We hire out warehouse trucks, and more and more customers ask for one that drives itself for a few weeks of peak season. I want a self-driving pallet stacker that we can drop at a site on Monday and have working that day, with nothing laid in the floor. When it gets confused, anyone must be able to take hold of it and walk it away. Hire units get rammed into racking, left out of position and serviced in a hurry between jobs, so plan for that. We'd build 200 a year.

It carries 1500 kg at a 600 mm load centre and puts it at 2.3 m, measured under the pallet, within 30 seconds of leaving the floor. The pallets are 1000 x 1200 mm, open underneath, entered from the 1000 mm end, with 100 mm of clear height. They often stand tightly side by side. On long runs I want 1.2 m/s with a full load. Floors are indoor concrete with joints up to 5 mm. It has to pass a 2.3 m high door, stay within 1.3 m wide and 2.4 m long without a load, and weigh under 1000 kg for our tail lifts. Our chargers and spares are all 24 V. It should work a ten-hour shift and top itself up without anybody plugging it in. People walk around it all day, so the standard for driverless trucks, ISO 3691-4, applies.

We have the usual truck builder's set-up: machining, sheet work, welding and painting in house, and suppliers nearby for castings, forgings, plastics of every sort, extrusions, gears, plating, electronics and hydraulics.

---

**Carrying 1500 kg without a counterweight**

The load decides the layout. Its centre will sit about 870 mm from the middle of the mast. A truck with its front wheels just ahead of the mast and free forks must balance 1500 kg x 0.77 m = 1155 kg m. At 1000 kg its own centre of mass would have to lie 1.16 m behind that axle, and the body won't be that long. So wheels must stand under the load.

Legs outside the pallet would need 1000 + 2 x 127 + 2 x 20 = 1294 mm, all of the permitted width, and a gap beside every pallet. The pallets are open underneath, so I put the legs under the forks. The price is that closed-bottom pallets are out. With forks 680 mm across, so are 800 mm Euro pallets.

The drive wheel is at y = -350 and the load wheels centre on y = 915, so the load centre lies inside the wheelbase. The legs take 1500 x 1220/1265 = 1447 kg of load, and I allow 310 kg for their share of the truck, which makes 8.6 kN each. Each leg is a welded box, 127 x 60, of 15 mm bars and flanges. At the mast foot it sees 8.6 kN x 845 mm over a section modulus of 68.9 cm³, or 105 MPa. Two 80 mm rollers per leg share the load in a rocking bogie. Its 4.3° of rock over 106 mm follows an 8 mm step.

Each fork straddles its leg: two 15 mm side plates, cut in one piece with the upright, and an 8 mm top between them. Lowered, the top is at 90 mm. Half the load at 600 mm gives 4.4 kN m and 112 MPa at the underside of the heel. The 30 mm inside radius above it concentrates stress too; I estimate 177 MPa there, to be tested. The blade is 1150 mm long, so its tip can't spear the next pallet.

**2.5 m of lift from a mast that fits the door**

The carriage's upper rollers sit 430 mm above the forks. A single-stage mast for 2.3 m would be over 2.7 m tall and miss the door. I nest an inner mast in an outer one. One cylinder raises the inner mast by 1250 mm, and a leaf chain over its sheave doubles that at the carriage. The forks reach 2590 mm.

Doubling the travel doubles the force: 2 x (14.7 + 1.4) + 0.9 = 33 kN, or about 35.5 with friction. A 55 mm bore gives 40 kN at 170 bar. The rod is 40 mm; over the 1395 mm exposed at full lift it buckles at 131 kN as a pin-ended column. A hoop ties the cylinder's gland to the mast so that this free length holds. The pump's 7.75 l/min moves the forks at 108 mm/s, and a burst valve sits in the port. The chain pulls 16 kN against a strength of 98.

The load tips the carriage with 14.7 kN x 781 mm. Over 380 mm of roller spacing that is 15.1 kN per roller, and nearer 15.7 with the carriage's weight. The 78.3 mm rollers press on the S355 channel at about 0.418 √(15,700 x 206,000 / (23 x 39)) = 790 MPa. That is high for this steel, and I'll come back to it.

**One wheel drives and steers**

Two driven wheels steered by speed difference would need swivelling load wheels, and a 60 mm leg has no room for them. So a single 230 mm polyurethane wheel drives and steers, with a sprung castor each side.

Rolling 2335 kg at 2% takes 460 N. The 5.5 N m motor through 22:1 gives 121 N m, or 1050 N at the tread, at 1.42 m/s. The spring-applied brake gives 16 x 22 / 0.115 = 3060 N, or 1.3 m/s².

Turning the wheel on the spot takes roughly 0.7 x 5.7 kN x 20 mm = 80 N m. A 1.27 N m servo through a 35:1 gearbox and a 123:20 gear pair gives 273 N m. A crossed roller ring carries the whole unit. Its recess and the servo's bore are milled in one set-up in a 25 mm seat, which fixes the gears' 143 mm centre distance. The motor's leads lie in a free coil of one and a half turns over it, which takes up ±90° of steering.

For walking it away there is a tiller. Linked to the wheel, it would swing at bystanders whenever the truck steers itself, so it turns only an angle sensor. A gas spring returns it upright, where a switch brakes the truck, and a button in its head stops travel towards the operator.

**Seeing over the mast and under the load**

Nothing may be laid in the floor, so a lidar navigates by the building. It stands on a post with its window's foot at 1956 mm. With the forks at 300 mm the inner mast reaches 1938, so the lidar still sees over it; higher forks or a tall load shade its view to the rear. Two safety scanners hang on the body's corners and a third looks back under a carried load. A 15 mm bumper plate with a pressure-sensitive edge goes round the body's front and sides, because hire trucks hit things.

**Body, supply and the making of it**

The 24 V, 180 Ah lithium pack stands on edge, 170 mm deep, between drive and mast. Laid flat it would add 250 mm and leave 6 mm of the permitted length. Brass strips in a laminate block on the right side meet the charging dock.

At 200 a year the frame is laser-cut plate and sawn bar, welded and powder coated. Edges that hands meet are broken first. The large cover and the deck are vacuum formed in ABS with 3° of draft, which suits big, plain shells. The tiller head is moulded in glass-filled nylon, since its bosses, spigots and hollow grips can't be drawn from sheet. Gears, pins and sheave are machined. Drive, hydraulics, bearings and sensors are bought.

The hydraulic hose is rated for 215 bar against a 180 bar relief valve and bends at 95 mm radius. The carriage's cable runs over the sheave beside the chain, and a sprung tensioner keeps it in its groove.

Assembly starts with the coated frame. Bogies and castors go in, then the drive from below, with its motor, brake and servo from above. The cylinder follows, then the carriage inside the inner mast, lowered together into the outer one. Band and post, forks, battery, bridge with tiller, controls, bumper and cover come after. For service, four screws free the cover and bare the electrics and the battery's plug, which is pulled first. Six more, once their signal leads are unplugged, let bridge, deck and tiller rise as one, until the disconnect switch's two lugs can be undone. With its data lead, the rear strip and its own four screws out, the battery can then be craned out.

**Against the brief**

- 1500 kg at 600 mm: met by calculation for the static strength of legs, forks and chain, even 100 mm off centre, where one side takes 70%: 142 MPa in the leg and 1.4 x 177 = 248 in the fork, against S355's 355. The chain holds 98 kN for 16. The cylinder's 40 kN barely exceeds the 38 I estimate there, so that lift is to be tested. Fatigue of the welds at mast foot and heel must be worked out before release. The mast tracks are to be tested: at 790 MPa, and more off centre, they may roll out, and a harder channel is the fallback.
- 2.3 m: met, 2590 mm. Within 30 s: met, 23 s for the full 2500 mm.
- Pallets: met, 90 mm forks in a 100 mm opening. Tight rows: met, 680 mm across under 1000.
- 1.2 m/s laden: met body first, at 1.42 m/s with the forks 300 to 400 mm up. Forks first it is held to 0.8, and to 0.3 at any other fork height. At full lift with the load 100 mm off centre I estimate that it tips at only 0.44 m/s² sideways. That is too little among people, so stability at full lift is missed: before release the 300 kg sprung castors must give way to ones with firm stops, which catch the lean and can each bear the drive wheel's 5.7 kN. Still to be worked out are a castor of that strength that swivels inside the body, and the gap at its stop: small enough to catch the lean, yet large enough that a 5 mm joint doesn't take load off the drive wheel. Both must then be proved on a tilting platform at full lift and over joints.
- Braking needs a grip of 3.06/5.7 = 0.54 even if the castors carry nothing, and more forks first, when braking unloads the drive wheel. So stopping distance is to be tested both ways, and speeds and scanner fields set by it.
- 5 mm joints: met for the bogies, which follow 8 mm, but only on the move. To start with two loaded rollers hard against a 5 mm step takes 8.6 kN x 19.4/35 = 4.8 kN, and the drive's 300 N m peak gives 2.6. That start is missed: the computer needs a routine that backs off and takes a run; to be tested.
- Size: met, 2003 mm high (door 2300), 1148 wide over the safety edge (limit 1300) and 2144 long (limit 2400).
- Under 1000 kg: met on an estimate of 835 kg, to be weighed.
- 24 V: met in voltage; whether your chargers suit a lithium iron phosphate pack is still to be asked. Charging itself: provided for by the strips.
- Ten hours: to be tested. The controls draw about 8 A, or 80 Ah a shift. The other 100 Ah cover 1.3 hours of driving at the rated 78 A, or about 100 full lifts at 150 A. A busy site will depend on top-ups.
- ISO 3691-4: missed as long as the truck tips so easily at full lift, and the rest is still to be assessed. The corner scanners look 170 mm above the floor, 200 - 170 = 30 mm below the top of the lying 200 mm test piece; at 222 mm they would pass over it. That they find it all over their fields is to be tested before anyone claims that test, releases the truck or lets it drive itself among people. What lies lower than 170 mm they miss. The camera on the post looks lower but isn't a safety device, which leaves the bumper's edge: from 1.42 m/s the truck needs 1.42²/(2 x 1.3) = 0.78 m to stop, and the edge gives 25 mm. That gap stays open until a safety sensor looks lower at the front, or the speed lets the truck stop within the edge.
- Hand driving: provided for, to be tested with operators.
- Working on the first day: nothing goes into the floor, but mapping a site within the day is to be tested.
- Knocks against racking: to be tested.
- Left out of position: whether the lidar finds its place from any spot is to be tested.
- Hurried service: provided for by the few screws, to be timed.

The changes named above aren't in the model yet: it still has the sprung castors without firm stops, and no lower safety sensor at the front.

design.py (build123d, millimetres) builds the pieces and their assembly, and ends with product, the parts list, where each made piece names the folder of its shop programs. Its other words: bodies: what moves as one, the first standing still; joins: how the copies of a body hold; joints: a tree, each at 0 in the pose drawn; stops: copies that meet at the end of a range; loops: pins that close a linkage; couples: gears, screws, belts and cables; followers: pushed along until they touch; rolls: how it runs on the floor; cables: drawn only; order: each copy with the way it comes from, and how far; show: about six seconds of the product at work; along: threaded on before the wire is fixed; carries: the load of its use; yearly: how many are made in a year; spec: the ratings, loads, sizes and flows of such a product; drives: what moves each axis; tools: tool points with their payload. Part 1 of 6:

FILE: design.py
"""Autonomous pallet stacker, 1500 kg: walkie chassis, two-stage mast, steered drive wheel, tiller and laser navigation.

x is to the right, y towards the forks and z up. The middle of the mast is y = 0.
"""
import functools
import math

from build123d import *


UP, DOWN, RIGHT, LEFT, REAR, FRONT = (0, 0, 1), (0, 0, -1), (1, 0, 0), (-1, 0, 0), (0, 1, 0), (0, -1, 0)
SIDES = (1, -1)
CUT, KEEP = Mode.SUBTRACT, Mode.INTERSECT
BASE = (Align.CENTER, Align.CENTER, Align.MIN)

# Standard parts
CLEAR = {3: 3.4, 4: 4.5, 5: 5.5, 6: 6.6, 8: 9, 10: 11, 12: 13.5, 16: 17.5}  # ISO 273 clearance holes
PITCH = {3: 0.5, 4: 0.7, 5: 0.8, 6: 1, 8: 1.25, 10: 1.5, 12: 1.75, 16: 2}
CAP_HEAD = {3: (5.5, 2.5), 4: (7, 3), 5: (8.5, 4), 6: (10, 5), 8: (13, 6), 10: (16, 8), 12: (18, 10)}  # ISO 4762: head, key
BUTTON_HEAD = {4: (7.6, 2.2, 2.5), 5: (9.5, 2.75, 3), 6: (10.5, 3.3, 4), 8: (14, 4.4, 5)}  # ISO 7380: head, height, key
NUT = {8: (13, 6.8), 12: (18, 10.8), 16: (24, 14.8)}  # ISO 4032: across flats, height
COUNTERBORE = {6: (11, 8), 8: (15, 9)}  # diameter, depth
SUNK_HEAD = 2.24  # ISO 10642: head over shank
CIRCLIP = {16: (1, 15.2, 2.2, 3.7, 1.7, 3.3), 20: (1.2, 19, 2.6, 4, 2, 3.6), 30: (1.5, 28.6, 3.5, 5, 2, 4.2),
           35: (1.5, 33, 3.9, 5.6, 2.5, 5)}  # DIN 471: thickness, groove, width, lug, plier hole, gap
E_CLIP = (7, 14, 0.9)  # DIN 6799: groove, outside, thickness
ROLLER_BEARING, SHEAVE_BEARING, TILLER_BEARING = (20, 47, 14), (30, 72, 30.2), (30, 55, 13)  # ISO 15: 6204, 3306, 6006
THICK_WASHER = (13, 35, 5)  # DIN 6340, M12
SLEEVE_HOLE = 8  # for the steel sleeves that take the preload of M6 screws in plastics
SEAT_FIT = 0.02  # M7: what an outer ring's seat is under size
PIN_WALL = {4: 0.8, 6: 1.2, 8: 1.5, 10: 2, 12: 2.5}  # ISO 8752
TAPPING = {3.5: (6.6, 2.9, 4.5), 4.2: (8, 3.5, 5.2)}  # screws for plastics: head, its height, its top
PANEL_THREAD, PANEL_HOLE = 22, 22.3  # IEC 60947-5-1 panel switches
EDGE_BREAK = 0.3  # chamfer on the cut edges of the large plates that a hand meets, while the small ones are tumbled; the solids leave it out

# Chassis
HALF, WALL_T = 410, 6
INSIDE = HALF - WALL_T
BODY_BOTTOM, SKIRT_END = 57, -420
SEAM = [(-424, 330), (-378, 570, 450), (-452, 782, 150), (-346, 884)]  # between cover and side wall, as (y, z)
SEAM_GAP = 3
WALL_TOP = [(-365, 862), (-270, 880, 300), (-110, 846, 80), (-88, 828, 20), (6, 818, 4), (6, BODY_BOTTOM, 12)]
BULKHEAD_T, BULKHEAD_TOP, BULKHEAD_BOTTOM = 8, 826, 25
SHELF_Z, SHELF_T = 350, 15
SHELF_UNDER = SHELF_Z - SHELF_T
SKIRT_STEP, UPPER_FRONT, UPPER_R, LOWER_FRONT, LOWER_R = 202, -588, 60, -570, 70
SKIRT_CORNER = (INSIDE - UPPER_R, UPPER_FRONT + WALL_T + UPPER_R)
PANEL_T, PANEL_TOP = 3, 280
PANEL_SCREWS = [(s * 322, z) for s in SIDES for z in (220, 262)]
SIDE_WAY = (335, 385, -253, -100)  # slots in the shelf for hose and cables: x from, x to, y from, y to
MAST_WAY_Z = 115  # where hose and cables pass the bulkhead
RISER_Y, RISERS = -452, (-300, 195, 240, 300)  # cable holes in the shelf
LEDGE_WIDE, LEDGE_T, LEDGE_REAR = 40, 20, 40
BRIDGE_Z, BRIDGE_T, BRIDGE_FRONT, BRIDGE_REAR = 820, 10, -110, 54  # its edges from the steering axis
BRIDGE_STEP, BRIDGE_INSET = -50, 9  # ahead of the walls, bridge and ledges step in to clear the cover
BRIDGE_TOP = BRIDGE_Z + BRIDGE_T
BRIDGE_SCREWS = [(s * (INSIDE - 26), y) for s in SIDES for y in (-70, -98)]  # ahead of the deck, so that they lie open once the cover is off
STRAP_T, STRAP_WIDE, STRAP_Y, STRAP_Z = 5, 30, -305, (400, 730)
REAR_STRIP_T, REAR_STRIP_FRONT, REAR_STRIP_SCREWS = 3, -95, [(s * 300, 807) for s in SIDES]  # closes the slot behind the deck, but for 5 mm that vent it
SIGHT_SLOT = (-317, 475, 60, 18)  # oil level window: y, z, length, width
WALL_CLIPS, CLIP_HIGH = {1: [(-91, 557), (-171, 557)], -1: [(-267, 405), (-267, 477)]}, 9  # the screws of the cable clips in each wall, as (y, z)
SKIRT_HOLE, SKIRT_HOLE_D = (280, 159), 8

# Bumper
BUMPER_TOP, BUMPER_T, BUMPER_HALF, BUMPER_FRONT, BUMPER_R, BUMPER_END, EDGE_DEEP = 88, 15, 549, -699, 211, -155, 25
EDGE_WAY, EDGE_WAY_D = (-140, 67), 8  # where the safety edge's lead passes the right wall
BUMPER_UNDER = BUMPER_TOP - BUMPER_T
BUMPER_MIDDLE = [(120, -600, 8), (78, -660, 8)]
BUMPER_WINDOWS = [[(172, -600), (320, -600), (360, -660), (124, -660)],
                  [(446, -150), (513, -165), (513, -305), (446, -255)],
                  [(446, -310), (513, -372), (513, -512), (446, -452)]]
BUMPER_EYE = (428, -585, 130, 66)  # x, y, length, width
LUG_WIDE, LUG_OUT, LUG_HOLE = 50, 32, 16
LUGS = [(s * HALF, y, s * 90) for s in SIDES for y in (-200, -385)] + [(s * 150, LOWER_FRONT, 0) for s in SIDES]  # x, y, turn

# Cover and deck
SHELL_T, COVER_T, DRAFT = 3, 3.2, 3  # the walls that sheets of 4 and 6 are drawn down to
COVER_BOTTOM, COVER_TOP_EDGE, COVER_FLUSH = 352, -408, -400
COVER_HEM = -585  # a flat band at the foot, on which the shell lies to be trimmed
COVER_FACE = [(-583, 320), (-585.5, 370), (-578, 450), (-567, 560), (-572, 660), (-583.5, 765), (-573, 830), (-535, 879), (-476, 904), (-410, 915), (-325, 921)]
COVER_FAN, COVER_CORNER, COVER_CORNER_TOP = (-335, 735), 68, 24
COVER_TRIM = [*SEAM[:-1], (*SEAM[-1], 6), (COVER_TOP_EDGE, 908, 8), (COVER_TOP_EDGE, 940)]
RECESS, RECESS_DEEP, RECESS_RAMP = [(249, 494, 44), (255, 640, 500), (298, 834, 54)], 2.5, 9
DECK_HALF, DECK_Z, DECK_BOTTOM, DECK_EDGE, DECK_WAY = 404, 916, 831, 28, 80
DECK_PROFILE = [(-480, DECK_Z), (-275, DECK_Z, 520), (-90, 872, 34), (-86, 800)]
DECK_WELLS = [([(-366, -362), (-112, -362), (-112, -276), (60, -276), (60, -226), (-366, -226)], 885), ([(190, -325), (335, -325), (335, -236), (190, -236)], 895)]
DECK_SCREWS = [(s * 240, -394, DECK_Z) for s in SIDES] + [(-160, -322, DECK_WELLS[0][1]), (310, -308, DECK_WELLS[1][1])]
LEFT_STOP, KEY_SWITCH, SELECTOR, SOCKET, BLANK = [(x, y, DECK_WELLS[0][1]) for x, y in ((-321, -254), (-243, -254), (-165, -254), (-321, -334), (-243, -334))]
RIGHT_STOP = (262, -275, DECK_WELLS[1][1])
DECK_FITTINGS = [LEFT_STOP, RIGHT_STOP, KEY_SWITCH, SELECTOR, SOCKET, BLANK]
DECK_VENTS, DECK_VENT_D, DECK_VENT_DEEP = [(x, -190, 900) for x in (-366, -326)], 6, 10

# Legs and load rollers
FORK_X = 250
LEG_WIDE, LEG_HIGH, LEG_GAP, LEG_BOTTOM, LEG_END = 15, 60, 97, 18, 1020  # two bars and two flanges make a box: 105 MPa at the mast foot under the rated load
LEG_TOP, LEG_SPAN = LEG_BOTTOM + LEG_HIGH, LEG_GAP + 2 * LEG_WIDE
FLANGE_T, FLANGE_END, LEG_NOSE = 15, 810, 20
LOAD_D, LOAD_CORE, LOAD_WIDE, LOAD_SHIM, ROLLER_PLAY = 80, 60, 70, 1, 0.5
BOGIE_Y, BOGIE_HALF, BOGIE_ROCK = 915, 53, 4.3  # the bogie shares a leg's 8.6 kN between its rollers over steps to 8 mm
LINK_T, LINK_HIGH, LINK_TAIL, AXLE_PIN_D = 10, 40, (124, 2, 14), 4  # the tail (reach, from, to) meets the leg's flanges
LINK_X = (LOAD_WIDE + ROLLER_PLAY) / 2 + LOAD_SHIM
BOGIE_WIDE, AXLE_PIN_X = 2 * (LINK_X + LINK_T), LINK_X + LINK_T / 2
PIVOT_D, PIVOT_BUSH, PIVOT_FLANGE, PIVOT_PLAY = 20, 23, (30, 1.5), 0.8  # the bushes' flanges have 1.5 of play in the welded and coated leg
REAR_SCANNER_Y, SCANNER_ARM_HALF, SCANNER_ARM_T, SCANNER_ARM_TOP = 217, 45, 8, 40  # it scans 120 above the floor, over the legs and under a carried load
FOOT_T, FOOT_HALF, FOOT_REAR = 15, 330, 70
FOOT_TOP = LEG_TOP + FOOT_T

# Mast
MAST_HALF, MAST_TOP, STROKE = 304, 1818, 1250
OUTER_RAIL, INNER_RAIL = (109, 50, 15), (105, 46, 13)  # depth, flange, wall: both leave 79 for the rollers
MAST_FRONT = -OUTER_RAIL[0] / 2
INNER_HALF, INNER_BOTTOM = 246, 98
TIE_T, LOW_TIE, LOW_TIE_T = 15, (135, 185), 12
MAST_ROLLER, MAST_ROLLER_Z, CARRIAGE_ROLLER_Z = (35, 78.3, 23), (138, 526), (140, 520)  # 15.7 kN on each roller at the rated load
STUB_D, STUB_SHOULDER, STUB_LONG, BUTTON_T, BUTTON_STEM, BUTTON_SHIM = 44, 12, 39, 2.8, 16, 1  # a fillet weld of 6 round the shoulder carries the roller, at 40 MPa
STUB_SPIGOT, SPIGOT_LONG, SPIGOT_HOLE_DEEP = 16, 5, 5.5  # it only locates the stub, in a blind hole that leaves the guide buttons' track whole
SPIGOT_HOLE_TIP = SPIGOT_HOLE_DEEP + STUB_SPIGOT / 2 / math.tan(math.radians(59))
BAND_Z, BAND_HIGH, BAND_DEEP, BAND_WALL, BAND_FRONT = 1505, 130, 40, 5, -97
BAND_TOP, BAND_HALF, BAND_END_T = BAND_Z + BAND_HIGH, MAST_HALF + 0.5, 8
CLAMP_BAR, CLAMP_Y, CLAMP_SCREWS = 25, 20, (22, 65, 108)
CLAMP_HIGH, CLAMP_BOSS = 116, (86, 4)  # the raised middle of each lug: height, rise
BAND_DRAINS, BAND_DRAIN_D = [(s * 28, 13) for s in SIDES], 7
BAND_PIN_D, BAND_PIN_Z = 12, 43.5  # each takes half of the chain's pull in shear
BAND_EARS, BAND_EAR = (-130, -91), (28, 27, 6)  # x of each; width, drop, thickness
POST_HALF, POST_TOP, POST_T, POST_BACK_T = 90, 1854, 4, 3
BAND_MIDDLE, POST_REAR = BAND_FRONT + BAND_DEEP / 2, BAND_FRONT + BAND_DEEP - POST_BACK_T
HEAD_SHELF_T, HEAD_SHELF_FRONT, HEAD_WAYS, HEAD_WAY_D = 6, -298, (-66, -30), 18
HEAD_Z = POST_TOP + HEAD_SHELF_T
LIDAR_Y, LIDAR_BASE, LIDAR_D, LEVEL_T = -235, 106, 92, 5
LIDAR_CAP_HIGH, LIDAR_SEAMS = 51, (4, 47)
LIDAR_SCREWS = [(s * 40, y) for s in SIDES for y in (-20, 40)]
CAMERA_HOOD_HALF, CAMERA_HOOD_T, CAMERA_HOOD_TOP, CAMERA_HOOD_FRONT = 43, 2, 1902, (-352, -368)
TOP_CAMERA_AT, TOP_CAMERA_TILT = (0, -332, 1866), -25
TOP_CAMERA_HALF = CAMERA_HOOD_HALF - CAMERA_HOOD_T - 0.1
SCREEN_X, SCREEN_Z, SCREEN_WIDE, SCREEN_HIGH, SCREEN_DEEP, SCREEN_T, SCREEN_BACK_T = -151, 1639, 320, 212, 66, 2, 4
SCREEN_INSIDE, SCREEN_BODY = SCREEN_HIGH / 2 - SCREEN_T, SCREEN_DEEP - SCREEN_T - SCREEN_BACK_T - 0.5
SCREEN_WINDOW, SCREEN_PORT = (276, 172), (106, 50)
VESA = [(x, z) for x in (-37.5, 37.5) for z in (-37.5, 37.5)]  # VESA 75
CASE_SCREWS = [(x, s) for x in (-110, 110) for s in SIDES]
CASE_SCREW_Y = -18

# Lift
RAM_Y, RAM_D, RAM_BORE, ROD_D, GLAND_D, RAM_TOP = 24, 65, 55, 40, 72, 1470
RAM_SPIGOT, ROD_SPIGOT, RAM_PEG, RAM_PEG_D = 30, 25, 25, 8  # the peg keeps the port to the front
HOSE_D, HOSE_BEND = 14, 95  # pressure hose EN 857 1SC DN8, 215 bar: its outside, and the radius of its bends
HOSE_X, HOSE_TOP_Y, HOSE_LOW_Y = 360, -95, -160  # its corners leave it straight at both fittings
CHAIN_D, CHAIN_WIDE = 18.1, 31  # leaf chain BL644 (ISO 4347 LH1244): height of its plates, length of its pins
SHEAVE_Z, CHAIN_R, SHEAVE_D, SHEAVE_SEAT, LEAD_X = 1730, 65, 143, 3, 24
SHEAVE_HALF, SHIM_T = SHEAVE_SEAT + SHEAVE_BEARING[2], 2
KEEPER_D, KEEPER_LONG, KEEPER_GAP, KEEPER_ANGLE = 8, 95, 2, 110  # a pin this far over the chain's plates keeps chain and cable in their grooves
KEEPER_R = CHAIN_R + CHAIN_D / 2 + KEEPER_GAP + KEEPER_D / 2
CHEEK_X, CHEEK_T, CROSSHEAD_Z, CROSSHEAD_T = 36, 12, 1615, 25  # the sheave has 1.6 of play between the cheeks and runs 13 above the rod's washer
ROD_TOP = CROSSHEAD_Z + CROSSHEAD_T - 1
BRACKET_T, BRACKET_HALF, STAY_T, HOOP_Z, HOOP_D = 25, 58, 8, 1461, 8  # the hoop's nuts lie above the top switch's metal-free zone
BRACKET_Z, STAY_Y, HOOP_R = BAND_Z - BRACKET_T, RAM_Y - GLAND_D / 2, (GLAND_D + HOOP_D) / 2
STAY_BOTTOM, HOOP_LEG = HOOP_Z - 16, GLAND_D / 2 + STAY_T + 8
SENSOR_GAP = 2  # between an M12 inductive switch and its steel
TRAVEL_LIFT, HEIGHT_SWITCH_LONG = 105, 65  # from this lift of the inner mast on, the forks stand 300 high
# Two safety switches lie flush in the bulkhead, as (x, z). The inner rail covers the first below that lift, the bottom tie the second for the next 50
HEIGHT_SWITCHES = [(INNER_HALF - INNER_RAIL[1] / 2, INNER_BOTTOM + TRAVEL_LIFT), (150, LOW_TIE[1] + TRAVEL_LIFT)]
TRUNK_X, TRUNK_Y, BAND_WAY_Z, TOP_SWITCH = 26, -30, 1560, (-44, -45, LOW_TIE[1] + STROKE + SENSOR_GAP)
BAND_WAYS = [(16, -TRUNK_X), (12, TOP_SWITCH[0])]  # cable holes: diameter, x
ENCODER_AT, WIRE_AT, WIRE_END, WIRE_ARM = (-135, 30, FOOT_TOP), (-110, 45), 10, (30, 6)  # the arm's width and thickness
TRUNK_TIED, TIES_Z = (7, -11), (450, 870, 1290)  # the mast's two cables, tied to the cylinder
CABLE_GLANDS, CABLE_GLAND_D, CABLE_GLAND_PITCH = [(s * TRUNK_X, TRUNK_Y) for s in SIDES], 12, 1.5

# Carriage and forks
PLATE_X, PLATE_T = 175, 15
BEAM_Y, BEAM_T, BEAM_HIGH, BEAM_HALF, BEAM_Z = 145, 30, 80, 356, (100, 380)
BEAM_REAR = BEAM_Y + BEAM_T
EAR_T, EAR_X = 12, (146, 342)
SHAFT_Y, SHAFT_Z, SHAFT_D, SHAFT_HALF = 228, 425, 30, 432
SHAFT_PLAY = 1  # the shaft lies in the ears and the forks hang on it, so it passes welded holes that are this far out of line
SHAFT_HOLE = SHAFT_D + 2 * SHAFT_PLAY
SHAFT_PIN_X = EAR_X[1] + EAR_T + 3.5
ANCHOR_LUG_Z, ANCHOR_LUG_T, ANCHOR_LUG_HALF = 150, 25, 58
CHAIN_PITCH, CHAIN_PITCHES, ANCHOR_EYE, ANCHOR_RISE, ANCHOR_TAIL = 19.05, 97, 24, 36, 28  # rise: from a nut's seat to the anchor's shoulder
CHAIN_STRAIGHT = CHAIN_PITCHES * CHAIN_PITCH - math.pi * CHAIN_R
ADJUSTER_RISE = 2 * (SHEAVE_Z - ANCHOR_EYE) - BRACKET_Z - ANCHOR_RISE - ANCHOR_LUG_Z - CHAIN_STRAIGHT  # leaves 69 to take up, 3.7% of the chain
ANCHOR_STEM, ADJUSTER_STEM, ANCHOR_PIN, ANCHOR_PIN_END = ANCHOR_RISE + ANCHOR_TAIL, 135, (4, 26), 5  # a cross pin behind each nut
TENSIONER_X, TENSIONER_HIGH = 44, 150
# The forks take 1000 x 1200 pallets (EN 13698-2 sizes) with an open underside, from the 1000 end; they are too far apart for an 800 Euro pallet.
FORK_WIDE, FORK_BOTTOM, FORK_TOP, FORK_T, FORK_SIDE_T, FORK_TIP = 180, 15, 90, 8, 15, 1420
HEEL_Y, HEEL_TOP, HEEL_T, HEEL_R, HEEL_CURL, HEEL_LIP = 270, 457, 6, 30, 20, 200
FORK_INNER, FORK_ROOT = FORK_WIDE / 2 - FORK_SIDE_T, 205  # the top plate runs on under the heel plate to the root, and hands its pull to the uprights
FORK_UNDER, NOSE_Y, NOSE_BOTTOM, NOSE_T, FORK_WINDOWS = FORK_TOP - FORK_T, 1170, 42, 4, (868, 962)
NOSE = [(FORK_WIDE / 2, NOSE_Y), (FORK_WIDE / 2, 1230, 350), (56, FORK_TIP, 36)]
TIP_SENSOR_Y, TIP_SCREWS = 1398, [(-14, 0), (14, 0)]
FLAP_T, FLAP_SCREWS, FLAP_SWITCH = 8, [(-64, 180), (-64, 204)], (-122, 130)  # a fixed pallet stop; its sensor lies 1 behind its face
CONDUIT_D, CONDUIT_WALL, CONDUIT_Y = 8, 1, (280, 1100)  # keeps the tip sensor's lead off the leg
CONDUIT_X, CONDUIT_Z = FORK_X - FORK_INNER + CONDUIT_D / 2, FORK_UNDER - CONDUIT_D / 2
GUARD_HALF, GUARD_REAR, GUARD_Z, GUARD_T, GUARD_FLOOR_T = 72, 262, (150, 404), 3, 5
PALLET_CAMERA_Z, PALLET_CAMERA_SCREWS = 360, (-44, 44)
HUB_SCREWS = (-48, 48)

# Drive and steering
STEER_Y, WHEEL_D, WHEEL_WIDE = -350, 230, 75
AXLE_Z, LAY_X = WHEEL_D / 2, 88
SEAT_T, SEAT_EDGE = 25, [(170, 170, 150), (-130, 170, 60), (-208, 60, 40)]  # a thick plate in the shelf, which stays flat: its stitch welds lie 50 from the ring
SEAT_UNDER, SEAT_HOLES = SHELF_Z - SEAT_T, [(75, 120), (75, -120), (-184, 0)]  # the holes hold it while it is milled
SLEW, SLEW_SUNK, SLEW_WAY, PILOT_PLAY = (115, 240, 28), 13, 184, 0.05  # the ring's recess and the servo's bore are cut together, and set the gears' mesh
SLEW_Z, SLEW_INNER, SLEW_OUTER = SEAT_UNDER + SLEW_SUNK - SLEW[2], (69.5, 8, 22.5), (108.5, 6, 30)  # bolt circles: radius, count, first angle
GEAR_MODULE, GEAR_TEETH, PINION_TEETH, GEAR_WIDE, GEAR_HUB, BACKLASH = 2, 123, 20, 20, 4, 0.1
GEAR_Z, PINION_X = SLEW_Z - GEAR_WIDE - GEAR_HUB, -GEAR_MODULE * (GEAR_TEETH + PINION_TEETH) / 2
PINION_Z, PINION_WIDE, PINION_BORE, KEY = GEAR_Z - 2, 24, 20, 6
KEYWAY_TO, KEY_SUNK, KEY_ENDS = PINION_BORE / 2 + 2.8, 3.5, (2, 22)  # DIN 6885
NECK_TOP, NECK_SUNK, ADAPTER_T, ADAPTER_D, MOTOR_PILOT = 357, 3, 18, 190, 60  # the adapter's recess centres it on the gearbox's neck
ADAPTER_Z = NECK_TOP - NECK_SUNK
SCALE_D, SCALE_WIDE, SCALE_SEAT, SCALE_SHOULDER, SCALE_GAP = 200, 8, 8, 194, 1  # a magnetic ring on the adapter gives the wheel's own steering angle, past key and gears
READER, READER_FOOT, READER_SCREWS = (32, 40, 24), 4, [(126, s * 27) for s in SIDES]  # its reader on the seat: length, width, height
NECK_SCREWS, MOTOR_SCREWS, BRAKE_SCREWS, WHEEL_SCREWS = (44, 4, 0), (86, 4, 45), (56, 3, 90), (40, 5, 90)
MOTOR_Z, MOTOR_D, MOTOR_LONG, MOTOR_SHAFT, BRAKE_HIGH = ADAPTER_Z + ADAPTER_T, 150, 215, 19, 48
BRAKE_Z = MOTOR_Z + MOTOR_LONG
SERVO_SCREWS, SERVO_NOSE, ZERO_SWITCH_X = (48, 4, 45), 40, 148
LAY_D, STEER_RANGE, STEER_STOP = 148, 90, 95  # the lay shaft's housing meets a post under the seat 5 degrees past each end of the range
STEER_POST_R, STEER_POST_D, STEER_POST_LONG, STEER_POST_SPIGOT = 148, 35, 70, 30
STEER_POST_ANGLE = STEER_STOP + math.degrees(math.acos((LAY_X**2 + STEER_POST_R**2 - (LAY_D + STEER_POST_D) ** 2 / 4) / (2 * LAY_X * STEER_POST_R)))
LOOP_LEADS, LOOP_RADII, LOOP_Z, LOOP_TURN = (4, 4, 7, 7, 7), (48, 54, 61, 69, 77), 677, 540  # the motor's five leads lie side by side in a free coil over it
CASTOR_X, CASTOR_Y, CASTOR_HIGH, CASTOR_D, CASTOR_TRAIL = 295, -390, 200, 125, 38
CASTOR_SCREWS, STOOL_T, STOOL_WAY_D = [(x, y) for x in (-40, 40) for y in (-30, 30)], 8, 16

# Tiller: heights from its hinge, but those of hinge, column and spindle from the floor
HINGE_Z, TILT = 985, 80
COLUMN_D, COLUMN_TOP, COLUMN_FLANGE, COLUMN_SCREWS = 76, 925, 10, (49, 4, 45)
SPINDLE_HEAD, SPINDLE_END, SPINDLE_BORE, SWIVEL_PIN_R = (927, 945), 787, 14, 30
SWIVEL, SWIVEL_PIN_D, SWIVEL_SLOT, SWIVEL_SLOT_DEEP = 90, 10, 11, 10  # the stop takes 400 N at the grips
UPPER_SEAT = COLUMN_TOP - SWIVEL_SLOT_DEEP - 2 - TILLER_BEARING[2]
CLEVIS_X, CLEVIS_T, HINGE_D, BUSH_D = 20, 12, 16, 18
CLEVIS = [(-20, -40), (20, -40), (34, -20, 10), (34, 2, 10), (20, 47, 10), (-6, 47, 10), (-16, 16, 20), (-40, -12, 10), (-40, -30, 8)]
ARM_HALF, ARM_T, ARM_LEAN, ARM_WEB, ARM_WEB_T, ARM_ENDS = 37.5, 4, 9, 67, 6, (-22, 312)
ARM_EDGE = [(-24, ARM_ENDS[0], 20), (-24, 20, 40), (13, 218, 40), (7, 262, 30), (9, ARM_ENDS[1], 8)]
STOP_R, STOP_D = 35, 8
STOP_PIN = (STOP_R * math.cos(math.radians(TILT)), STOP_R * math.sin(math.radians(TILT)))
SPRING_FOOT, SPRING_EYE, SPRING_PIN = (-27, -22), (0, 205), 8
SPRING_HOLE, CLIP_PLAY = 8.2, 0.35  # the gas spring's eyes turn on greased pins of bright bar (h9), each held by two clips between its plates
SHORT_SLEEVE, LONG_SLEEVE = 13.5, 27
TILT_SWITCH_R, TILT_SWITCH_ANGLE, TILT_SWITCH_D, TILT_SWITCH_LONG = 30, -76, 8, 18
TILT_SWITCH = (TILT_SWITCH_R * math.cos(math.radians(TILT_SWITCH_ANGLE)), TILT_SWITCH_R * math.sin(math.radians(TILT_SWITCH_ANGLE)))
DRIVE_TILT, CAM_R = (30, 70), 35  # the arm's cam covers the switch between these tilts, where the belly button faces the operator; outside them the truck brakes

# Tiller head: two shells that part at GRIP_Y. Their profiles are (height, depth from the parting)
GRIP_Y, HEAD_HALF, HEAD_WALL, HEAD_EDGE, HEAD_BOTTOM, HEAD_TOP, HEAD_DEEP = -22, 44, 3, 5, 218, 484, 70
BELLY_DEEP, BELLY_LEAN, PRESS, CAP_WALL = 14, 1, 5, 2.5
BUTTON_PRESS, PLUNGER_TOP, BELLY_POSTS, BELLY_POST_D, BELLY_WAY = 2, 18, (-24, 24), 7.5, 8.2
ROOF_FALL = math.tan(math.radians(BELLY_LEAN))
BELLY_SEAT = HEAD_TOP - BELLY_DEEP * ROOF_FALL
HEAD_FRONT = [(198, 13), (372, 55, 8), (387, 38, 8), (462, 32, 16), (HEAD_TOP - 12 * ROOF_FALL, 12, 16)]
HEAD_REAR = [(198, HEAD_DEEP), (462, HEAD_DEEP, 10), (HEAD_TOP - 36 * ROOF_FALL, 36, 24)]
FRONT_DRAFT, GRIP_DEEP, GRIP_EDGE = 6, 16, 13
GRIP_OUTSIDE = [(0, 234), (158, 257, 60), (228, 360, 60), (188, 418, 45), (0, 444)]
GRIP_INSIDE = [(0, 388), (155, 305, 7), (193, 360, 30), (171, 390, 16), (0, 413)]
LABEL_RECESS, LABEL_Z, LABEL_DEEP = (55, 16, 2), 444, 0.6  # width, height, corner
SHELL_SCREWS, SPIGOT = [(s * x, z) for s in SIDES for x, z in ((68, 322), (140, 278), (202, 362), (96, 415))], 2
SHELL_HOLES = SHELL_SCREWS[1::4]  # this pair's holes come through the front
SHELL_LOCATORS, LOCATOR_SEAT, SPIGOT_SEAT, SHELL_SCREW_HOLE = SHELL_SCREWS[::4], 7.4, 8, 4.2  # the inner pair of spigots sets the shells to each other; the others have room for shrinkage
HEAD_ROOT, WING_ROOT, SEAT_ROOT = HEAD_WALL / 2, CAP_WALL / 2, 0.4  # radii of inside corners: between walls, and round a screw's seat
HEAD_SCREWS, HEAD_BUTTONS = [(s * 17, z) for s in SIDES for z in (245, 290)], [(x, 375) for x in (-24, 0, 24)]
BELLY_PROFILE, BELLY_HALF, BELLY_RIM = [(-52, -30), (-49, 0, 20), (-6, 27, 45), (50, 2, 14), (53, -30)], 40, -21  # (y, z) from its switch
THROTTLE_Z, WING_T, WING_X, HUB_D, HUB_OUT = 418, 27, HEAD_HALF + 0.5, 16, 5
WING_PROFILE = [(-18, -22, 16), (18, -20, 16), (32, 12, 30), (80, 28, 6), (68, 44, 7), (16, 34, 40), (-30, 46, 14)]
THROTTLE_SQUARE, HUB_GRIP, THROTTLE_SCREWS, THROTTLE_SEAT = 8, 20, [(s * 22, s * 12) for s in SIDES], 20
THROTTLE_PLAY = 0.2  # the square bar's room in the sensor: 1.4 degrees each way, inside its dead band
SOCKET_MOUTH, SOCKET_DRAFT, SOCKET_ROOT, SOCKET_RELIEF = THROTTLE_SQUARE + 0.45, 0.6, 1, 3.3  # a wing's square socket, with round reliefs for the bar's corners
THROTTLE_HALF = WING_X - HUB_OUT + HUB_GRIP - 0.3

# Sensors and charging block
SCANNER_TURN, SCANNER_OUT, SCANNER_HOOD, SCANNER_Z, SCANNER_HOOD_HIGH, SCANNER_ROOF_T = 52, 112, (40, 152), 250, 65, 5  # they scan 80 below their roofs, 170 above the floor
SCANNER_SCREWS, SCANNER_LEAD_Z, SCANNER_LEAD_D, HOOD_T = [(s * 22, t * 22) for s in SIDES for t in SIDES], 230, 14, 3
HOOD_HOLE, HOOD_HOLE_D = (-86, -12), 5
HOOD_ROOT = math.sqrt((UPPER_R + WALL_T) ** 2 - (SCANNER_HOOD[0] - HOOD_T) ** 2)
SIDE_SENSORS = {1: [(-95, 512), (-268, 236)], -1: [(-95, 512), (-355, 258)]}  # (y, z) on each wall; on the right the lower one gives way to the charging block
SIDE_SCREWS, SIDE_HOOD = (-21, 21), [(0, 72, 44), (38, 52, 41)]  # the hood's sections: out, long, high
CHARGE_Y, CHARGE_Z, CHARGE_LONG, CHARGE_HIGH, CHARGE_T = -319, 319, 184, 90, 18
STRIP_LONG, STRIP_WIDE, STRIP_T, STRIP_SUNK, STRIP_Z, STRIP_SCREWS, CHARGE_SCREWS = 176, 24, 8, 5, (21, -21), (-46, 46), (-80, 80)
STRIP_SLOT = STRIP_WIDE + 0.4

# Supply and controls
BATTERY, BATTERY_Y, BATTERY_SCREWS, BATTERY_EYES = (600, 170, 420), -149, [(s * 313, y) for s in SIDES for y in (-55, 55)], (-250, 250)
BATTERY_GLANDS, BATTERY_GLAND_Z, BATTERY_GLAND_LONG = (-250, -280), 490, 22  # its two flying leads leave its front
CONNECTOR, CONNECTOR_MATED, CONNECTOR_POLES = (70, 108, 33), 183, (12, -12)  # two-pole battery connector of the 350 A size: width, length and height of each half
CONNECTOR_AT, CONNECTOR_SCREWS = (-357, -326), [(s * 27, -36) for s in SIDES]  # the fixed half's rear end: on the shelf, left of the controller plate
CLEATS, CLEAT_Y, CLEAT_Z, CLEAT_FOOT = (-145, 100), -245, (395, 408), 4  # they hold plus and minus between battery and motor
CLEAT_SCREWS = [(x + s * 14, CLEAT_Y) for x in CLEATS for s in SIDES]
DISCONNECT, DISCONNECT_COLLAR = (70, 36, 72), 25  # the switch under the right stop button: width, depth, height. Its studs face the rear, away from the bridge
PACK_Y, PACK_SCREWS = -322, [(-305, 572), (-305, 648)]
# The tank holds 6 l. Filled to the top of the level window it has 4.3 l of oil, and the stroke draws 3.0: that leaves 50 over its floor.
TANK, TANK_BOTTOM, FILLER = (205, 394, -114, 66), SHELF_Z + 6, (360, -88)  # x from, x to, y from, y to
RACK_Y, RACK_T, RACK_HALF, RACK_SLOTS = -475, 5, 312, (540, 709)
RACK_SLOT = (2 * RACK_HALF - 44, 26, 10)  # length, height, corner
LOOP_CLAMP_SCREWS = [(x, 680) for x in (-75, -51)]
RACK_FEET, RACK_HEADS = [(s * 302, -500) for s in SIDES], [(s * 150, -425) for s in SIDES]
FUSE_WAY, FUSE_WAY_D = (105, 395), 20
MODULES = {  # x, z, width, height, depth
    "Steering drive": (-215, 455, 120, 100, 55), "Traction drive": (-20, 445, 200, 120, 68),
    "Main contactor": (130, 470, 44, 70, 60), "Pump contactor": (200, 470, 44, 70, 60), "Charge contactor": (270, 470, 44, 70, 60),
    "Main fuse": (205, 395, 130, 30, 45), "Steering fuse": (-178, 384, 60, 24, 30), "Computer": (-190, 628, 200, 100, 60), "Safety controller": (156, 628, 90, 100, 75),
    "Converter": (261, 628, 70, 100, 40), "Network switch": (-220, 768, 110, 56, 35), "Wireless client": (-90, 768, 90, 56, 35),
    "Fuse block": (230, 768, 100, 56, 35)}
MODULE_EAR = 12
SPEAKER = (-230, -505, 60, 56, 35)  # x, y, width, length, depth: under the shelf, where its sound gets out below the skirt
SPEAKER_SCREWS = [(SPEAKER[0] + s * (SPEAKER[2] + MODULE_EAR) / 2, SPEAKER[1]) for s in SIDES]
MINUS_BAR = (185, -327, 130, 30, 35)  # x, y, length, width, height: on the shelf
MINUS_BAR_SCREWS = [(MINUS_BAR[0], MINUS_BAR[1] + s * (MINUS_BAR[2] + MODULE_EAR) / 2) for s in SIDES]
BOARD_AT, BOARD, BOARD_R, BOARD_T, STANDOFF = (25, 628), (140, 90), 3, 1.6, 10
PLUGS = {"side left": (-50, 32), "tiller": (-26, 32), "brake": (-4, 32), "horn": (10, 32), "supply": (46, 32),
         "computer": (-50, -32), "drives": (-34, -32), "side right": (-16, -32), "valve": (2, -32), "pump": (16, -32), "charge": (30, -32), "safety": (48, -32)}
BOARD_HOLES = [(s * (BOARD[0] / 2 - 5), t * (BOARD[1] / 2 - 5)) for s in SIDES for t in SIDES]


# ---------------------------------------------------------------- features

def facing(point, way):
    """The place at point whose z axis looks along way."""
    return Location(Plane(origin=point, z_dir=way))


def mirrored(corners):
    """The corners of a right half, followed by those of the left."""
    return [*corners, *[(-c[0], *c[1:]) for c in reversed(corners)]]


def circle_of(radius, count, first, z=0):
    return [(radius * math.cos(a), radius * math.sin(a), z) for a in (math.radians(first + 360 * k / count) for k in range(count))]


def rounded(before, corner, after):
    """Start, middle and end of the arc that rounds corner (u, v, radius)."""
    point = Vector(*corner[:2])
    back, ahead = ((Vector(*other[:2]) - point).normalized() for other in (before, after))
    half = math.radians(back.get_angle(ahead)) / 2
    run = corner[2] / math.tan(half)
    return point + back * run, point + (back + ahead).normalized() * corner[2] * (1 / math.sin(half) - 1), point + ahead * run


def outline(*corners):
    """A sketch through corners (u, v), rounded where they are (u, v, radius)."""
    around = zip([corners[-1], *corners], corners, [*corners[1:], corners[0]])
    turns = [rounded(a, c, b) if len(c) == 3 else (Vector(*c),) for a, c, b in around]
    with BuildSketch() as sketch:
        with BuildLine():
            for turn, following in zip(turns, [*turns[1:], turns[0]]):
                if len(turn) == 3:
                    ThreePointArc(*turn)
                Line(turn[-1], following[0])
        make_face()
    return sketch.sketch


def folded(thick, *corners):
    """The section of a bent sheet. The metal lies to the left of the corners; a bend is (u, v, inner radius)."""
    points = [Vector(*c[:2]) for c in corners]
    lefts = [Vector(a.Y - b.Y, b.X - a.X).normalized() for a, b in zip(points, points[1:])]
    near, far = [], []
    for corner, point, before, after in zip(corners, points, [lefts[0], *lefts], [*lefts, lefts[-1]]):
        across = point + (before + after) * (thick / (1 + before.dot(after)))
        turns_left = before.cross(after).Z > 0
        near.append((point.X, point.Y, *[r + thick * turns_left for r in corner[2:]]))
        far.append((across.X, across.Y, *[r + thick * (not turns_left) for r in corner[2:]]))
    return outline(*near, *reversed(far))


def turned(corners, plane=Plane.XY, mode=Mode.ADD):
    """Revolves corners (radius, height) about the plane's normal."""
    revolve(plane * (Plane.XZ * outline(*corners)), Axis(plane.origin, plane.z_dir), mode=mode)


def block(x0, x1, y0, y1, z0, z1, mode=Mode.ADD):
    with Locations(((x0 + x1) / 2, (y0 + y1) / 2, (z0 + z1) / 2)):
        Box(abs(x1 - x0), abs(y1 - y0), abs(z1 - z0), mode=mode)


def pegs(d, length, points, way=UP, mode=Mode.ADD):
    with Locations(*[facing(p, way) for p in points]):
        Cylinder(d / 2, length, align=BASE, mode=mode)


def bosses(d, length, points, way=UP, mode=Mode.ADD, draft=1):
    """Cones of a moulding: d is at the tip, which stands at the points, and they widen along way."""
    with Locations(*[facing(p, way) for p in points]):
        Cone(d / 2, d / 2 + length * math.tan(math.radians(draft)), length, align=BASE, mode=mode)


def holes(d, depth, points, way=UP):
    pegs(d, depth, points, way, CUT)


def rims(shape, d, points, low, high):
    """The edges in which upright bosses or wells of about diameter d end, from low to high above their points."""
    def on_rim(spots, x, y, z):
        return all(abs(math.dist((p.X, p.Y), (x, y)) - d / 2) < 0.7 and low <= p.Z - z <= high for p in spots)

    return [edge for edge in shape.edges() for spots in [edge.positions([0, 0.5, 1])] if any(on_rim(spots, *point) for point in points)]


def pilots(d, depth, points):
    """Cored holes that rise from the points, in which screws of size d form their own thread."""
    with Locations(*points):
        Cone(0.42 * d, 0.42 * d - 0.01 * depth, depth, align=BASE, mode=CUT)


def countersinks(d, points, way):
    """Seats for countersunk screws of size d that go in along way."""
    with Locations(*[facing(p, way) for p in points]):
        Cone(SUNK_HEAD * d / 2, d / 2, (SUNK_HEAD - 1) * d / 2, align=BASE, mode=CUT)


def rounds(d, points):
    """Round holes in a sketch."""
    with Locations(*[p[:2] for p in points]):
        Circle(d / 2, mode=CUT)


def window(u0, u1, v0, v1, radius):
    """A rounded window in a sketch."""
    with Locations(((u0 + u1) / 2, (v0 + v1) / 2)):
        RectangleRounded(abs(u1 - u0), abs(v1 - v0), radius, mode=CUT)


def groove(shaft, z, radius=None):
    """The corners of a DIN 471 groove that begins at z."""
    thick, floor, *_ = CIRCLIP[shaft]
    radius = radius or shaft / 2
    return [(radius, z), (floor / 2, z), (floor / 2, z + thick + 0.1), (radius, z + thick + 0.1)]


def sleeve(bore, outside, long, edge=0.3):
    """The corners of a ring with broken outer edges."""
    return [(bore / 2, 0), (outside / 2 - edge, 0), (outside / 2, edge), (outside / 2, long - edge), (outside / 2 - edge, long), (bore / 2, long)]


def clipped_pin(half, inside):
    """The corners of a pin for the gas spring, with a DIN 6799 groove inside each of the faces at +-inside."""
    radius, floor, outer = SPRING_PIN / 2, E_CLIP[0] / 2, inside - CLIP_PLAY
    inner = outer - E_CLIP[2] - 0.05
    end = [(radius, inner), (floor, inner), (floor, outer), (radius, outer), (radius, half - 0.5), (radius - 0.5, half), (0, half)]
    return [(r, -z) for r, z in reversed(end)] + end


def in_arm(y, z):
    """A point of the upright tiller in the frame of its leaning arm."""
    point = Vector(y, z).rotate(Axis.Z, -ARM_LEAN)
    return point.X, point.Y


ACROSS_Y = Plane(origin=(0, 0, 0), x_dir=RIGHT, z_dir=FRONT)  # sketches in (x, z), extruded to the front

# Turned pieces, as (radius, height)
STUB = [(0, -SPIGOT_LONG), (STUB_SPIGOT / 2 - 1, -SPIGOT_LONG), (STUB_SPIGOT / 2 - 0.05, 1 - SPIGOT_LONG), (STUB_SPIGOT / 2 - 0.05, 0), (STUB_D / 2, 0),
        (STUB_D / 2, STUB_SHOULDER), (17.5, STUB_SHOULDER), *groove(35, STUB_SHOULDER + MAST_ROLLER[2]), (17.5, STUB_LONG - 0.6), (16.9, STUB_LONG),
        (BUTTON_STEM / 2 + 0.5, STUB_LONG), (BUTTON_STEM / 2, STUB_LONG - 0.5), (BUTTON_STEM / 2, STUB_LONG - 8), (0, STUB_LONG - 8)]
GUIDE_BUTTON = [(0, -7), (BUTTON_STEM / 2 - 0.5, -7), (BUTTON_STEM / 2 + 0.045, -6.5), (BUTTON_STEM / 2 + 0.045, 0), (15, 0), (15, BUTTON_T - 1), (14, BUTTON_T), (0, BUTTON_T)]
LOAD_AXLE = [(0, 0), (9.5, 0), (9.99, 0.5), (9.99, BOGIE_WIDE - 0.5), (9.5, BOGIE_WIDE), (0, BOGIE_WIDE)]
BOGIE_PIN = [(0, -4), (13.5, -4), (14, -3.5), (14, 0), (9.99, 0), *groove(PIVOT_D, LEG_SPAN + PIVOT_PLAY, 9.99), (9.99, LEG_SPAN + 5), (9, LEG_SPAN + 6), (0, LEG_SPAN + 6)]
STEER_POST = [(0, -STEER_POST_LONG), (STEER_POST_D / 2 - 1, -STEER_POST_LONG), (STEER_POST_D / 2, 1 - STEER_POST_LONG), (STEER_POST_D / 2, 0), (STEER_POST_SPIGOT / 2 + 0.02, 0),
              (STEER_POST_SPIGOT / 2 + 0.02, SEAT_T - 2), (STEER_POST_SPIGOT / 2 - 0.5, SEAT_T - 1), (0, SEAT_T - 1)]  # takes 7.4 kN at the steering's peak torque
LOAD_SPACER = sleeve(20.5, 27, LOAD_WIDE - 2 * ROLLER_BEARING[2])
SHEAVE_BORE = (SHEAVE_BEARING[1] - SEAT_FIT) / 2
KEEPER = Vector(RAM_Y, SHEAVE_Z) + Vector(KEEPER_R, 0).rotate(Axis.Z, KEEPER_ANGLE)
SHEAVE_SPACER = sleeve(30.5, 40, 2 * SHEAVE_SEAT)
SHEAVE_SIDE = [(CHAIN_R - CHAIN_D / 2, CHAIN_WIDE / 2 + 1), (SHEAVE_D / 2, CHAIN_WIDE / 2 + 1), (SHEAVE_D / 2, LEAD_X - 4.5), (CHAIN_R - 3, LEAD_X - 4.5), (CHAIN_R - 3, LEAD_X + 4.5), (SHEAVE_D / 2, LEAD_X + 4.5),
               (SHEAVE_D / 2, SHEAVE_HALF - 0.5), (SHEAVE_D / 2 - 0.5, SHEAVE_HALF), (SHEAVE_BORE + 0.6, SHEAVE_HALF), (SHEAVE_BORE, SHEAVE_HALF - 0.6), (SHEAVE_BORE, SHEAVE_SEAT), (32, SHEAVE_SEAT)]
SHEAVE = [(r, -z) for r, z in reversed(SHEAVE_SIDE)] + SHEAVE_SIDE
PIN_GRIP = 2 * (CHEEK_X + CHEEK_T)
SHEAVE_PIN = [(0, -6), (19, -6), (20, -5), (20, 0), (14.99, 0), (14.99, PIN_GRIP - 2), (14, PIN_GRIP - 1), (6, PIN_GRIP - 1), (6, PIN_GRIP + 27), (4.8, PIN_GRIP + 28.2), (0, PIN_GRIP + 28.2)]
GEAR_TIP, PINION_TIP = GEAR_MODULE * (GEAR_TEETH / 2 + 1), GEAR_MODULE * (PINION_TEETH / 2 + 1)
GEAR_BLANK = [(SLEW[0] / 2, 0.6), (SLEW[0] / 2 + 0.6, 0), (GEAR_TIP, 0), (GEAR_TIP, GEAR_WIDE), (81, GEAR_WIDE), (81, GEAR_WIDE + GEAR_HUB), (SLEW[0] / 2, GEAR_WIDE + GEAR_HUB)]
PINION_BLANK = [(PINION_BORE / 2, 0), (PINION_TIP, 0), (PINION_TIP, PINION_WIDE), (PINION_BORE / 2 + 0.5, PINION_WIDE), (PINION_BORE / 2, PINION_WIDE - 0.5)]
ADAPTER = [(MOTOR_PILOT / 2, NECK_SUNK), (SLEW[0] / 2, NECK_SUNK), (SLEW[0] / 2, 0.5), (SLEW[0] / 2 + 0.5, 0), (SCALE_SHOULDER / 2 - 1, 0), (SCALE_SHOULDER / 2, 1), (SCALE_SHOULDER / 2, SCALE_SEAT),
           (ADAPTER_D / 2, SCALE_SEAT), (ADAPTER_D / 2, ADAPTER_T - 1), (ADAPTER_D / 2 - 1, ADAPTER_T), (MOTOR_PILOT / 2 + 0.6, ADAPTER_T), (MOTOR_PILOT / 2, ADAPTER_T - 0.6)]
COLUMN_HIGH, COLUMN_SPIGOT, COLUMN_BORE = COLUMN_TOP - BRIDGE_TOP, 8, (TILLER_BEARING[1] - SEAT_FIT) / 2
COLUMN = [(24.5, TILLER_BEARING[2] - COLUMN_SPIGOT), (COLUMN_BORE, TILLER_BEARING[2] - COLUMN_SPIGOT), (COLUMN_BORE, 0.5 - COLUMN_SPIGOT), (COLUMN_BORE + 0.5, -COLUMN_SPIGOT), (34, -COLUMN_SPIGOT), (35, 1 - COLUMN_SPIGOT), (35, 0),
          (59, 0), (59, COLUMN_FLANGE), (COLUMN_D / 2, COLUMN_FLANGE), (COLUMN_D / 2, COLUMN_HIGH - 0.5), (COLUMN_D / 2 - 0.5, COLUMN_HIGH), (COLUMN_BORE + 0.5, COLUMN_HIGH), (COLUMN_BORE, COLUMN_HIGH - 0.5),
          (COLUMN_BORE, UPPER_SEAT - BRIDGE_TOP), (24.5, UPPER_SEAT - BRIDGE_TOP)]
TILLER_SPACER = sleeve(30.5, 38, UPPER_SEAT - BRIDGE_TOP + COLUMN_SPIGOT - TILLER_BEARING[2])
SPINDLE_CLIP = BRIDGE_TOP - COLUMN_SPIGOT - CIRCLIP[30][0] - 0.1

SPINDLE = [(SPINDLE_BORE / 2, SPINDLE_END), (14.2, SPINDLE_END), (14.99, SPINDLE_END + 0.8), *groove(30, SPINDLE_CLIP, 14.99), (14.99, UPPER_SEAT + TILLER_BEARING[2]), (18, UPPER_SEAT + TILLER_BEARING[2]),
           (18, SPINDLE_HEAD[0]), (COLUMN_D / 2, SPINDLE_HEAD[0]), (COLUMN_D / 2, SPINDLE_HEAD[1]), (SPINDLE_BORE / 2, SPINDLE_HEAD[1])]
COLLAR = [(COLUMN_D / 2 + 0.2, 0), (54, 0), (54, 3), (46, 8), (COLUMN_D / 2 + 0.2, 8)]
HINGE_PIN = [(0, -3), (10, -3), (10.5, -2.5), (10.5, 0), (7.98, 0), *groove(HINGE_D, 2 * ARM_HALF + 0.1, 7.98), (7.98, 2 * ARM_HALF + 3), (7.2, 2 * ARM_HALF + 3.8), (0, 2 * ARM_HALF + 3.8)]
FOOT_PIN, EYE_PIN = clipped_pin(CLEVIS_X + CLEVIS_T - 0.5, CLEVIS_X), clipped_pin(ARM_HALF, ARM_HALF - ARM_T)


# ---------------------------------------------------------------- chassis

def side_wall(side):
    """A wall with the holes that both have, as a sketch in (y, z)."""
    seam = [(c[0] + SEAM_GAP, *c[1:]) for c in SEAM[1:-1]]
    with BuildSketch() as sketch:
        add(outline((SKIRT_END, BODY_BOTTOM), (SKIRT_END, SEAM[0][1]), *seam, *WALL_TOP))
        rounds(CLEAR[5], [(STRAP_Y, z) for z in STRAP_Z])
        rounds(CLEAR[4], [(y + dy, z) for y, z in SIDE_SENSORS[side] for dy in SIDE_SCREWS] + WALL_CLIPS[side])
        rounds(12, SIDE_SENSORS[side])
    return sketch.sketch


def make_left_wall():
    with BuildPart() as wall:
        extrude(Plane.YZ * side_wall(-1), WALL_T)
    return wall.part


def make_right_wall():
    with BuildPart() as wall:
        with BuildSketch(Plane.YZ):
            add(side_wall(1))
            with Locations(SIGHT_SLOT[:2]):
                SlotOverall(*SIGHT_SLOT[2:], rotation=90, mode=CUT)
            window(CHARGE_Y - 64, CHARGE_Y + 64, CHARGE_Z - 35, CHARGE_Z + 35, 8)
            rounds(6, [(CHARGE_Y + y, CHARGE_Z) for y in CHARGE_SCREWS])
            rounds(CLEAR[8], PACK_SCREWS)
            rounds(EDGE_WAY_D, [EDGE_WAY])
        extrude(amount=WALL_T)
    return wall.part


def make_bulkhead():
    with BuildPart() as bulkhead:
        with BuildSketch(ACROSS_Y):
            add(outline(*mirrored([(FOOT_HALF, BULKHEAD_BOTTOM), (INSIDE - 20, BODY_BOTTOM), (INSIDE, BODY_BOTTOM), (INSIDE, BULKHEAD_TOP)])))
            window(-60, 60, MAST_WAY_Z - 14, MAST_WAY_Z + 14, 10)
            rounds(5, REAR_STRIP_SCREWS)
            rounds(12, HEIGHT_SWITCHES)
        extrude(amount=BULKHEAD_T)
    return bulkhead.part


def make_rear_strip():
    face = MAST_FRONT - BULKHEAD_T
    with BuildPart() as strip:
        extrude(Plane.YZ * folded(REAR_STRIP_T, (face, BULKHEAD_TOP - 30), (face, BULKHEAD_TOP, REAR_STRIP_T), (REAR_STRIP_FRONT, BULKHEAD_TOP)), INSIDE - 1, both=True)
        holes(CLEAR[5], REAR_STRIP_T, [(x, face, z) for x, z in REAR_STRIP_SCREWS], FRONT)
    return strip.part


def make_drive_shelf():
    x0, x1, y0, y1 = SIDE_WAY
    with BuildPart() as shelf:
        with BuildSketch():
            add(outline(*mirrored([(INSIDE, UPPER_FRONT + WALL_T, UPPER_R), (INSIDE, MAST_FRONT - BULKHEAD_T)])))
            window(-x1, -x0, y0, y1, 15)
            add(outline((INSIDE + 20, CHARGE_Y - 64), (INSIDE + 20, y0), (x1, y0, 8), (x1, y1, 15), (x0, y1, 15), (x0, CHARGE_Y - 64, 15)), mode=CUT)
            rounds(28, [(x, RISER_Y) for x in RISERS])
            rounds(8, [(x, BATTERY_Y + y) for x, y in BATTERY_SCREWS])
            rounds(6, RACK_FEET + [(CONNECTOR_AT[0] + x, CONNECTOR_AT[1] + y) for x, y in CONNECTOR_SCREWS])
            rounds(4, SPEAKER_SCREWS + MINUS_BAR_SCREWS)
            with Locations((0, STEER_Y)):
                add(seat_outline(), mode=CUT)
        extrude(amount=SHELF_T)
    return shelf.part


def seat_outline():
    return outline(*SEAT_EDGE, *[(x, -y, radius) for x, y, radius in reversed(SEAT_EDGE)])


def post_places():
    return [circle_of(STEER_POST_R, 1, s * STEER_POST_ANGLE)[0] for s in SIDES]


def make_drive_seat():
    with BuildPart() as seat:
        with BuildSketch():
            add(seat_outline())
            rounds(SLEW_WAY, [(0, 0)])
            rounds(CLEAR[8], circle_of(*SLEW_OUTER))
            rounds(SERVO_NOSE, [(PINION_X, 0)])
            rounds(STEER_POST_SPIGOT, post_places())
            rounds(12, [(ZERO_SWITCH_X, 0)])
            rounds(CLEAR[6], SEAT_HOLES)
        extrude(amount=SEAT_T)
        holes(SLEW[1], SLEW_SUNK, [(0, 0, 0)])
        holes(6, 16, [(PINION_X + x, y, SEAT_T) for x, y, _ in circle_of(*SERVO_SCREWS)], DOWN)
        holes(4, 12, [(x, y, SEAT_T) for x, y in READER_SCREWS] + [(x, y - STEER_Y, SEAT_T) for x, y in CLEAT_SCREWS], DOWN)
    return seat.part


def make_steering_post():
    return lathe_piece(STEER_POST)


def skirt(front, radius):
    return folded(WALL_T, (-HALF, SKIRT_END), (-HALF, front, radius), (HALF, front, radius), (HALF, SKIRT_END))


def scanner_place(side):
    """The frame of a corner scanner: the centre of the skirt's corner, with -y looking out."""
    return Location((side * SKIRT_CORNER[0], SKIRT_CORNER[1], SCANNER_Z), (0, 0, side * SCANNER_TURN))


def on(place, x, y, z):
    return tuple((place * Pos(x, y, z)).position)


def make_upper_skirt():
    with BuildPart() as band:
        extrude(skirt(UPPER_FRONT, UPPER_R), SHELF_Z - SKIRT_STEP)
        with BuildSketch(ACROSS_Y.offset(-UPPER_FRONT)):
            with Locations((0, 40)):
                RectangleRounded(580, 44, 12)  # service opening behind the front panel
            with Locations(*[(x, z - SKIRT_STEP) for x, z in PANEL_SCREWS]):
                Circle(5 / 2)
        extrude(amount=-WALL_T, mode=CUT)
        for side in SIDES:
            turn = math.radians(SCANNER_TURN)
            holes(SCANNER_LEAD_D, UPPER_R + 10, [(side * SKIRT_CORNER[0], SKIRT_CORNER[1], SCANNER_LEAD_Z - SKIRT_STEP)], (side * math.sin(turn), -math.cos(turn), 0))
    return band.part


def make_lower_skirt():
    with BuildPart() as band:
        extrude(skirt(LOWER_FRONT, LOWER_R), SKIRT_STEP - BODY_BOTTOM)
        holes(SKIRT_HOLE_D, WALL_T, [(SKIRT_HOLE[0], LOWER_FRONT, SKIRT_HOLE[1] - BODY_BOTTOM)], REAR)
    return band.part


def make_front_panel():
    lip = SKIRT_STEP - 2 * PANEL_T
    with BuildPart() as panel:
        extrude(Plane.YZ * folded(PANEL_T, (-PANEL_T, PANEL_TOP), (-PANEL_T, lip, PANEL_T), (LOWER_FRONT - UPPER_FRONT - 0.5, lip)), SKIRT_CORNER[0], both=True)
        holes(CLEAR[5], PANEL_T, [(x, 0, z) for x, z in PANEL_SCREWS], FRONT)
    return panel.part


def make_leg_bar():
    with BuildPart() as bar:
        extrude(Plane.YZ * outline((MAST_FRONT, LEG_BOTTOM), (LEG_END - LEG_NOSE, LEG_BOTTOM), (LEG_END, LEG_TOP), (MAST_FRONT, LEG_TOP)), LEG_WIDE / 2, both=True)
        holes(PIVOT_D, LEG_WIDE, [(-LEG_WIDE / 2, BOGIE_Y, LOAD_D / 2)], RIGHT)
    return bar.part


def make_leg_flange():
    with BuildPart() as flange:
        block(-LEG_GAP / 2, LEG_GAP / 2, MAST_FRONT, FLANGE_END, 0, FLANGE_T)
    return flange.part


def make_bogie_link():
    half, end, (tail, low, high) = LINK_HIGH / 2, BOGIE_HALF + LINK_HIGH / 2, LINK_TAIL
    with BuildPart() as link:
        with BuildSketch(Plane.YZ):
            add(outline((end, -half, 19), (end, half, 19), (-end + 7, half, 20), (-end - 12, high, 40), (-tail, high, 5), (-tail, low, 5), (-end - 6, low, 6), (-end, -half, 15)))
            rounds(ROLLER_BEARING[0], [(s * BOGIE_HALF, 0) for s in SIDES])
            rounds(PIVOT_BUSH, [(0, 0)])
        extrude(amount=LINK_T)
        holes(AXLE_PIN_D, LINK_HIGH, [(LINK_T / 2, s * BOGIE_HALF, -half) for s in SIDES])
    return link.part


def make_scanner_arm():
    with BuildPart() as arm:
        with BuildSketch():
            add(outline(*mirrored([(SCANNER_ARM_HALF, RAM_Y + LEG_HIGH / 2), (SCANNER_ARM_HALF, REAR_SCANNER_Y + 38, 10)])))
            rounds(CLEAR[4], [(-x, REAR_SCANNER_Y + y) for x, y in SCANNER_SCREWS])
        extrude(amount=SCANNER_ARM_T)
    return arm.part


def make_cross_bar():
    with BuildPart() as bar:
        Box(2 * FORK_X - LEG_SPAN, LEG_HIGH, LEG_HIGH)
    return bar.part


def make_mast_foot():
    with BuildPart() as foot:
        with BuildSketch():
            add(outline(*mirrored([(FOOT_HALF, MAST_FRONT), (FOOT_HALF, FOOT_REAR, 15)])))
            rounds(RAM_SPIGOT + 0.4, [(0, RAM_Y)])
            rounds(CLEAR[RAM_PEG_D], [(RAM_PEG, RAM_Y)])
            rounds(5, [(ENCODER_AT[0] + x, ENCODER_AT[1] - 38) for x in (-18, 18)])
        extrude(amount=FOOT_T)
    return foot.part


def make_castor_stool():
    high = SHELF_UNDER - CASTOR_HIGH
    with BuildPart() as stool:
        extrude(ACROSS_Y * folded(STOOL_T, (-78, high), (-78, 0, 10), (78, 0, 10), (78, high)), 48, both=True)
        holes(8, STOOL_T, CASTOR_SCREWS)
        y, z = SIDE_SENSORS[-1][1]
        holes(STOOL_WAY_D, 2 * 78, [(-78, y + SIDE_SCREWS[0] - CASTOR_Y, z - CASTOR_HIGH)], RIGHT)  # way for the driver to a side hood's screw
    return stool.part


def make_bridge_ledge():
    inner, stepped = INSIDE - LEDGE_WIDE, INSIDE - BRIDGE_INSET
    with BuildPart() as ledge:
        with BuildSketch():
            add(outline((inner, BRIDGE_FRONT, 8), (stepped, BRIDGE_FRONT, 8), (stepped, BRIDGE_STEP - 15, 10), (INSIDE, BRIDGE_STEP), (INSIDE, LEDGE_REAR), (inner, LEDGE_REAR, 8)))
            rounds(8, BRIDGE_SCREWS[:2])
        extrude(amount=LEDGE_T / 2, both=True)
    return ledge.part
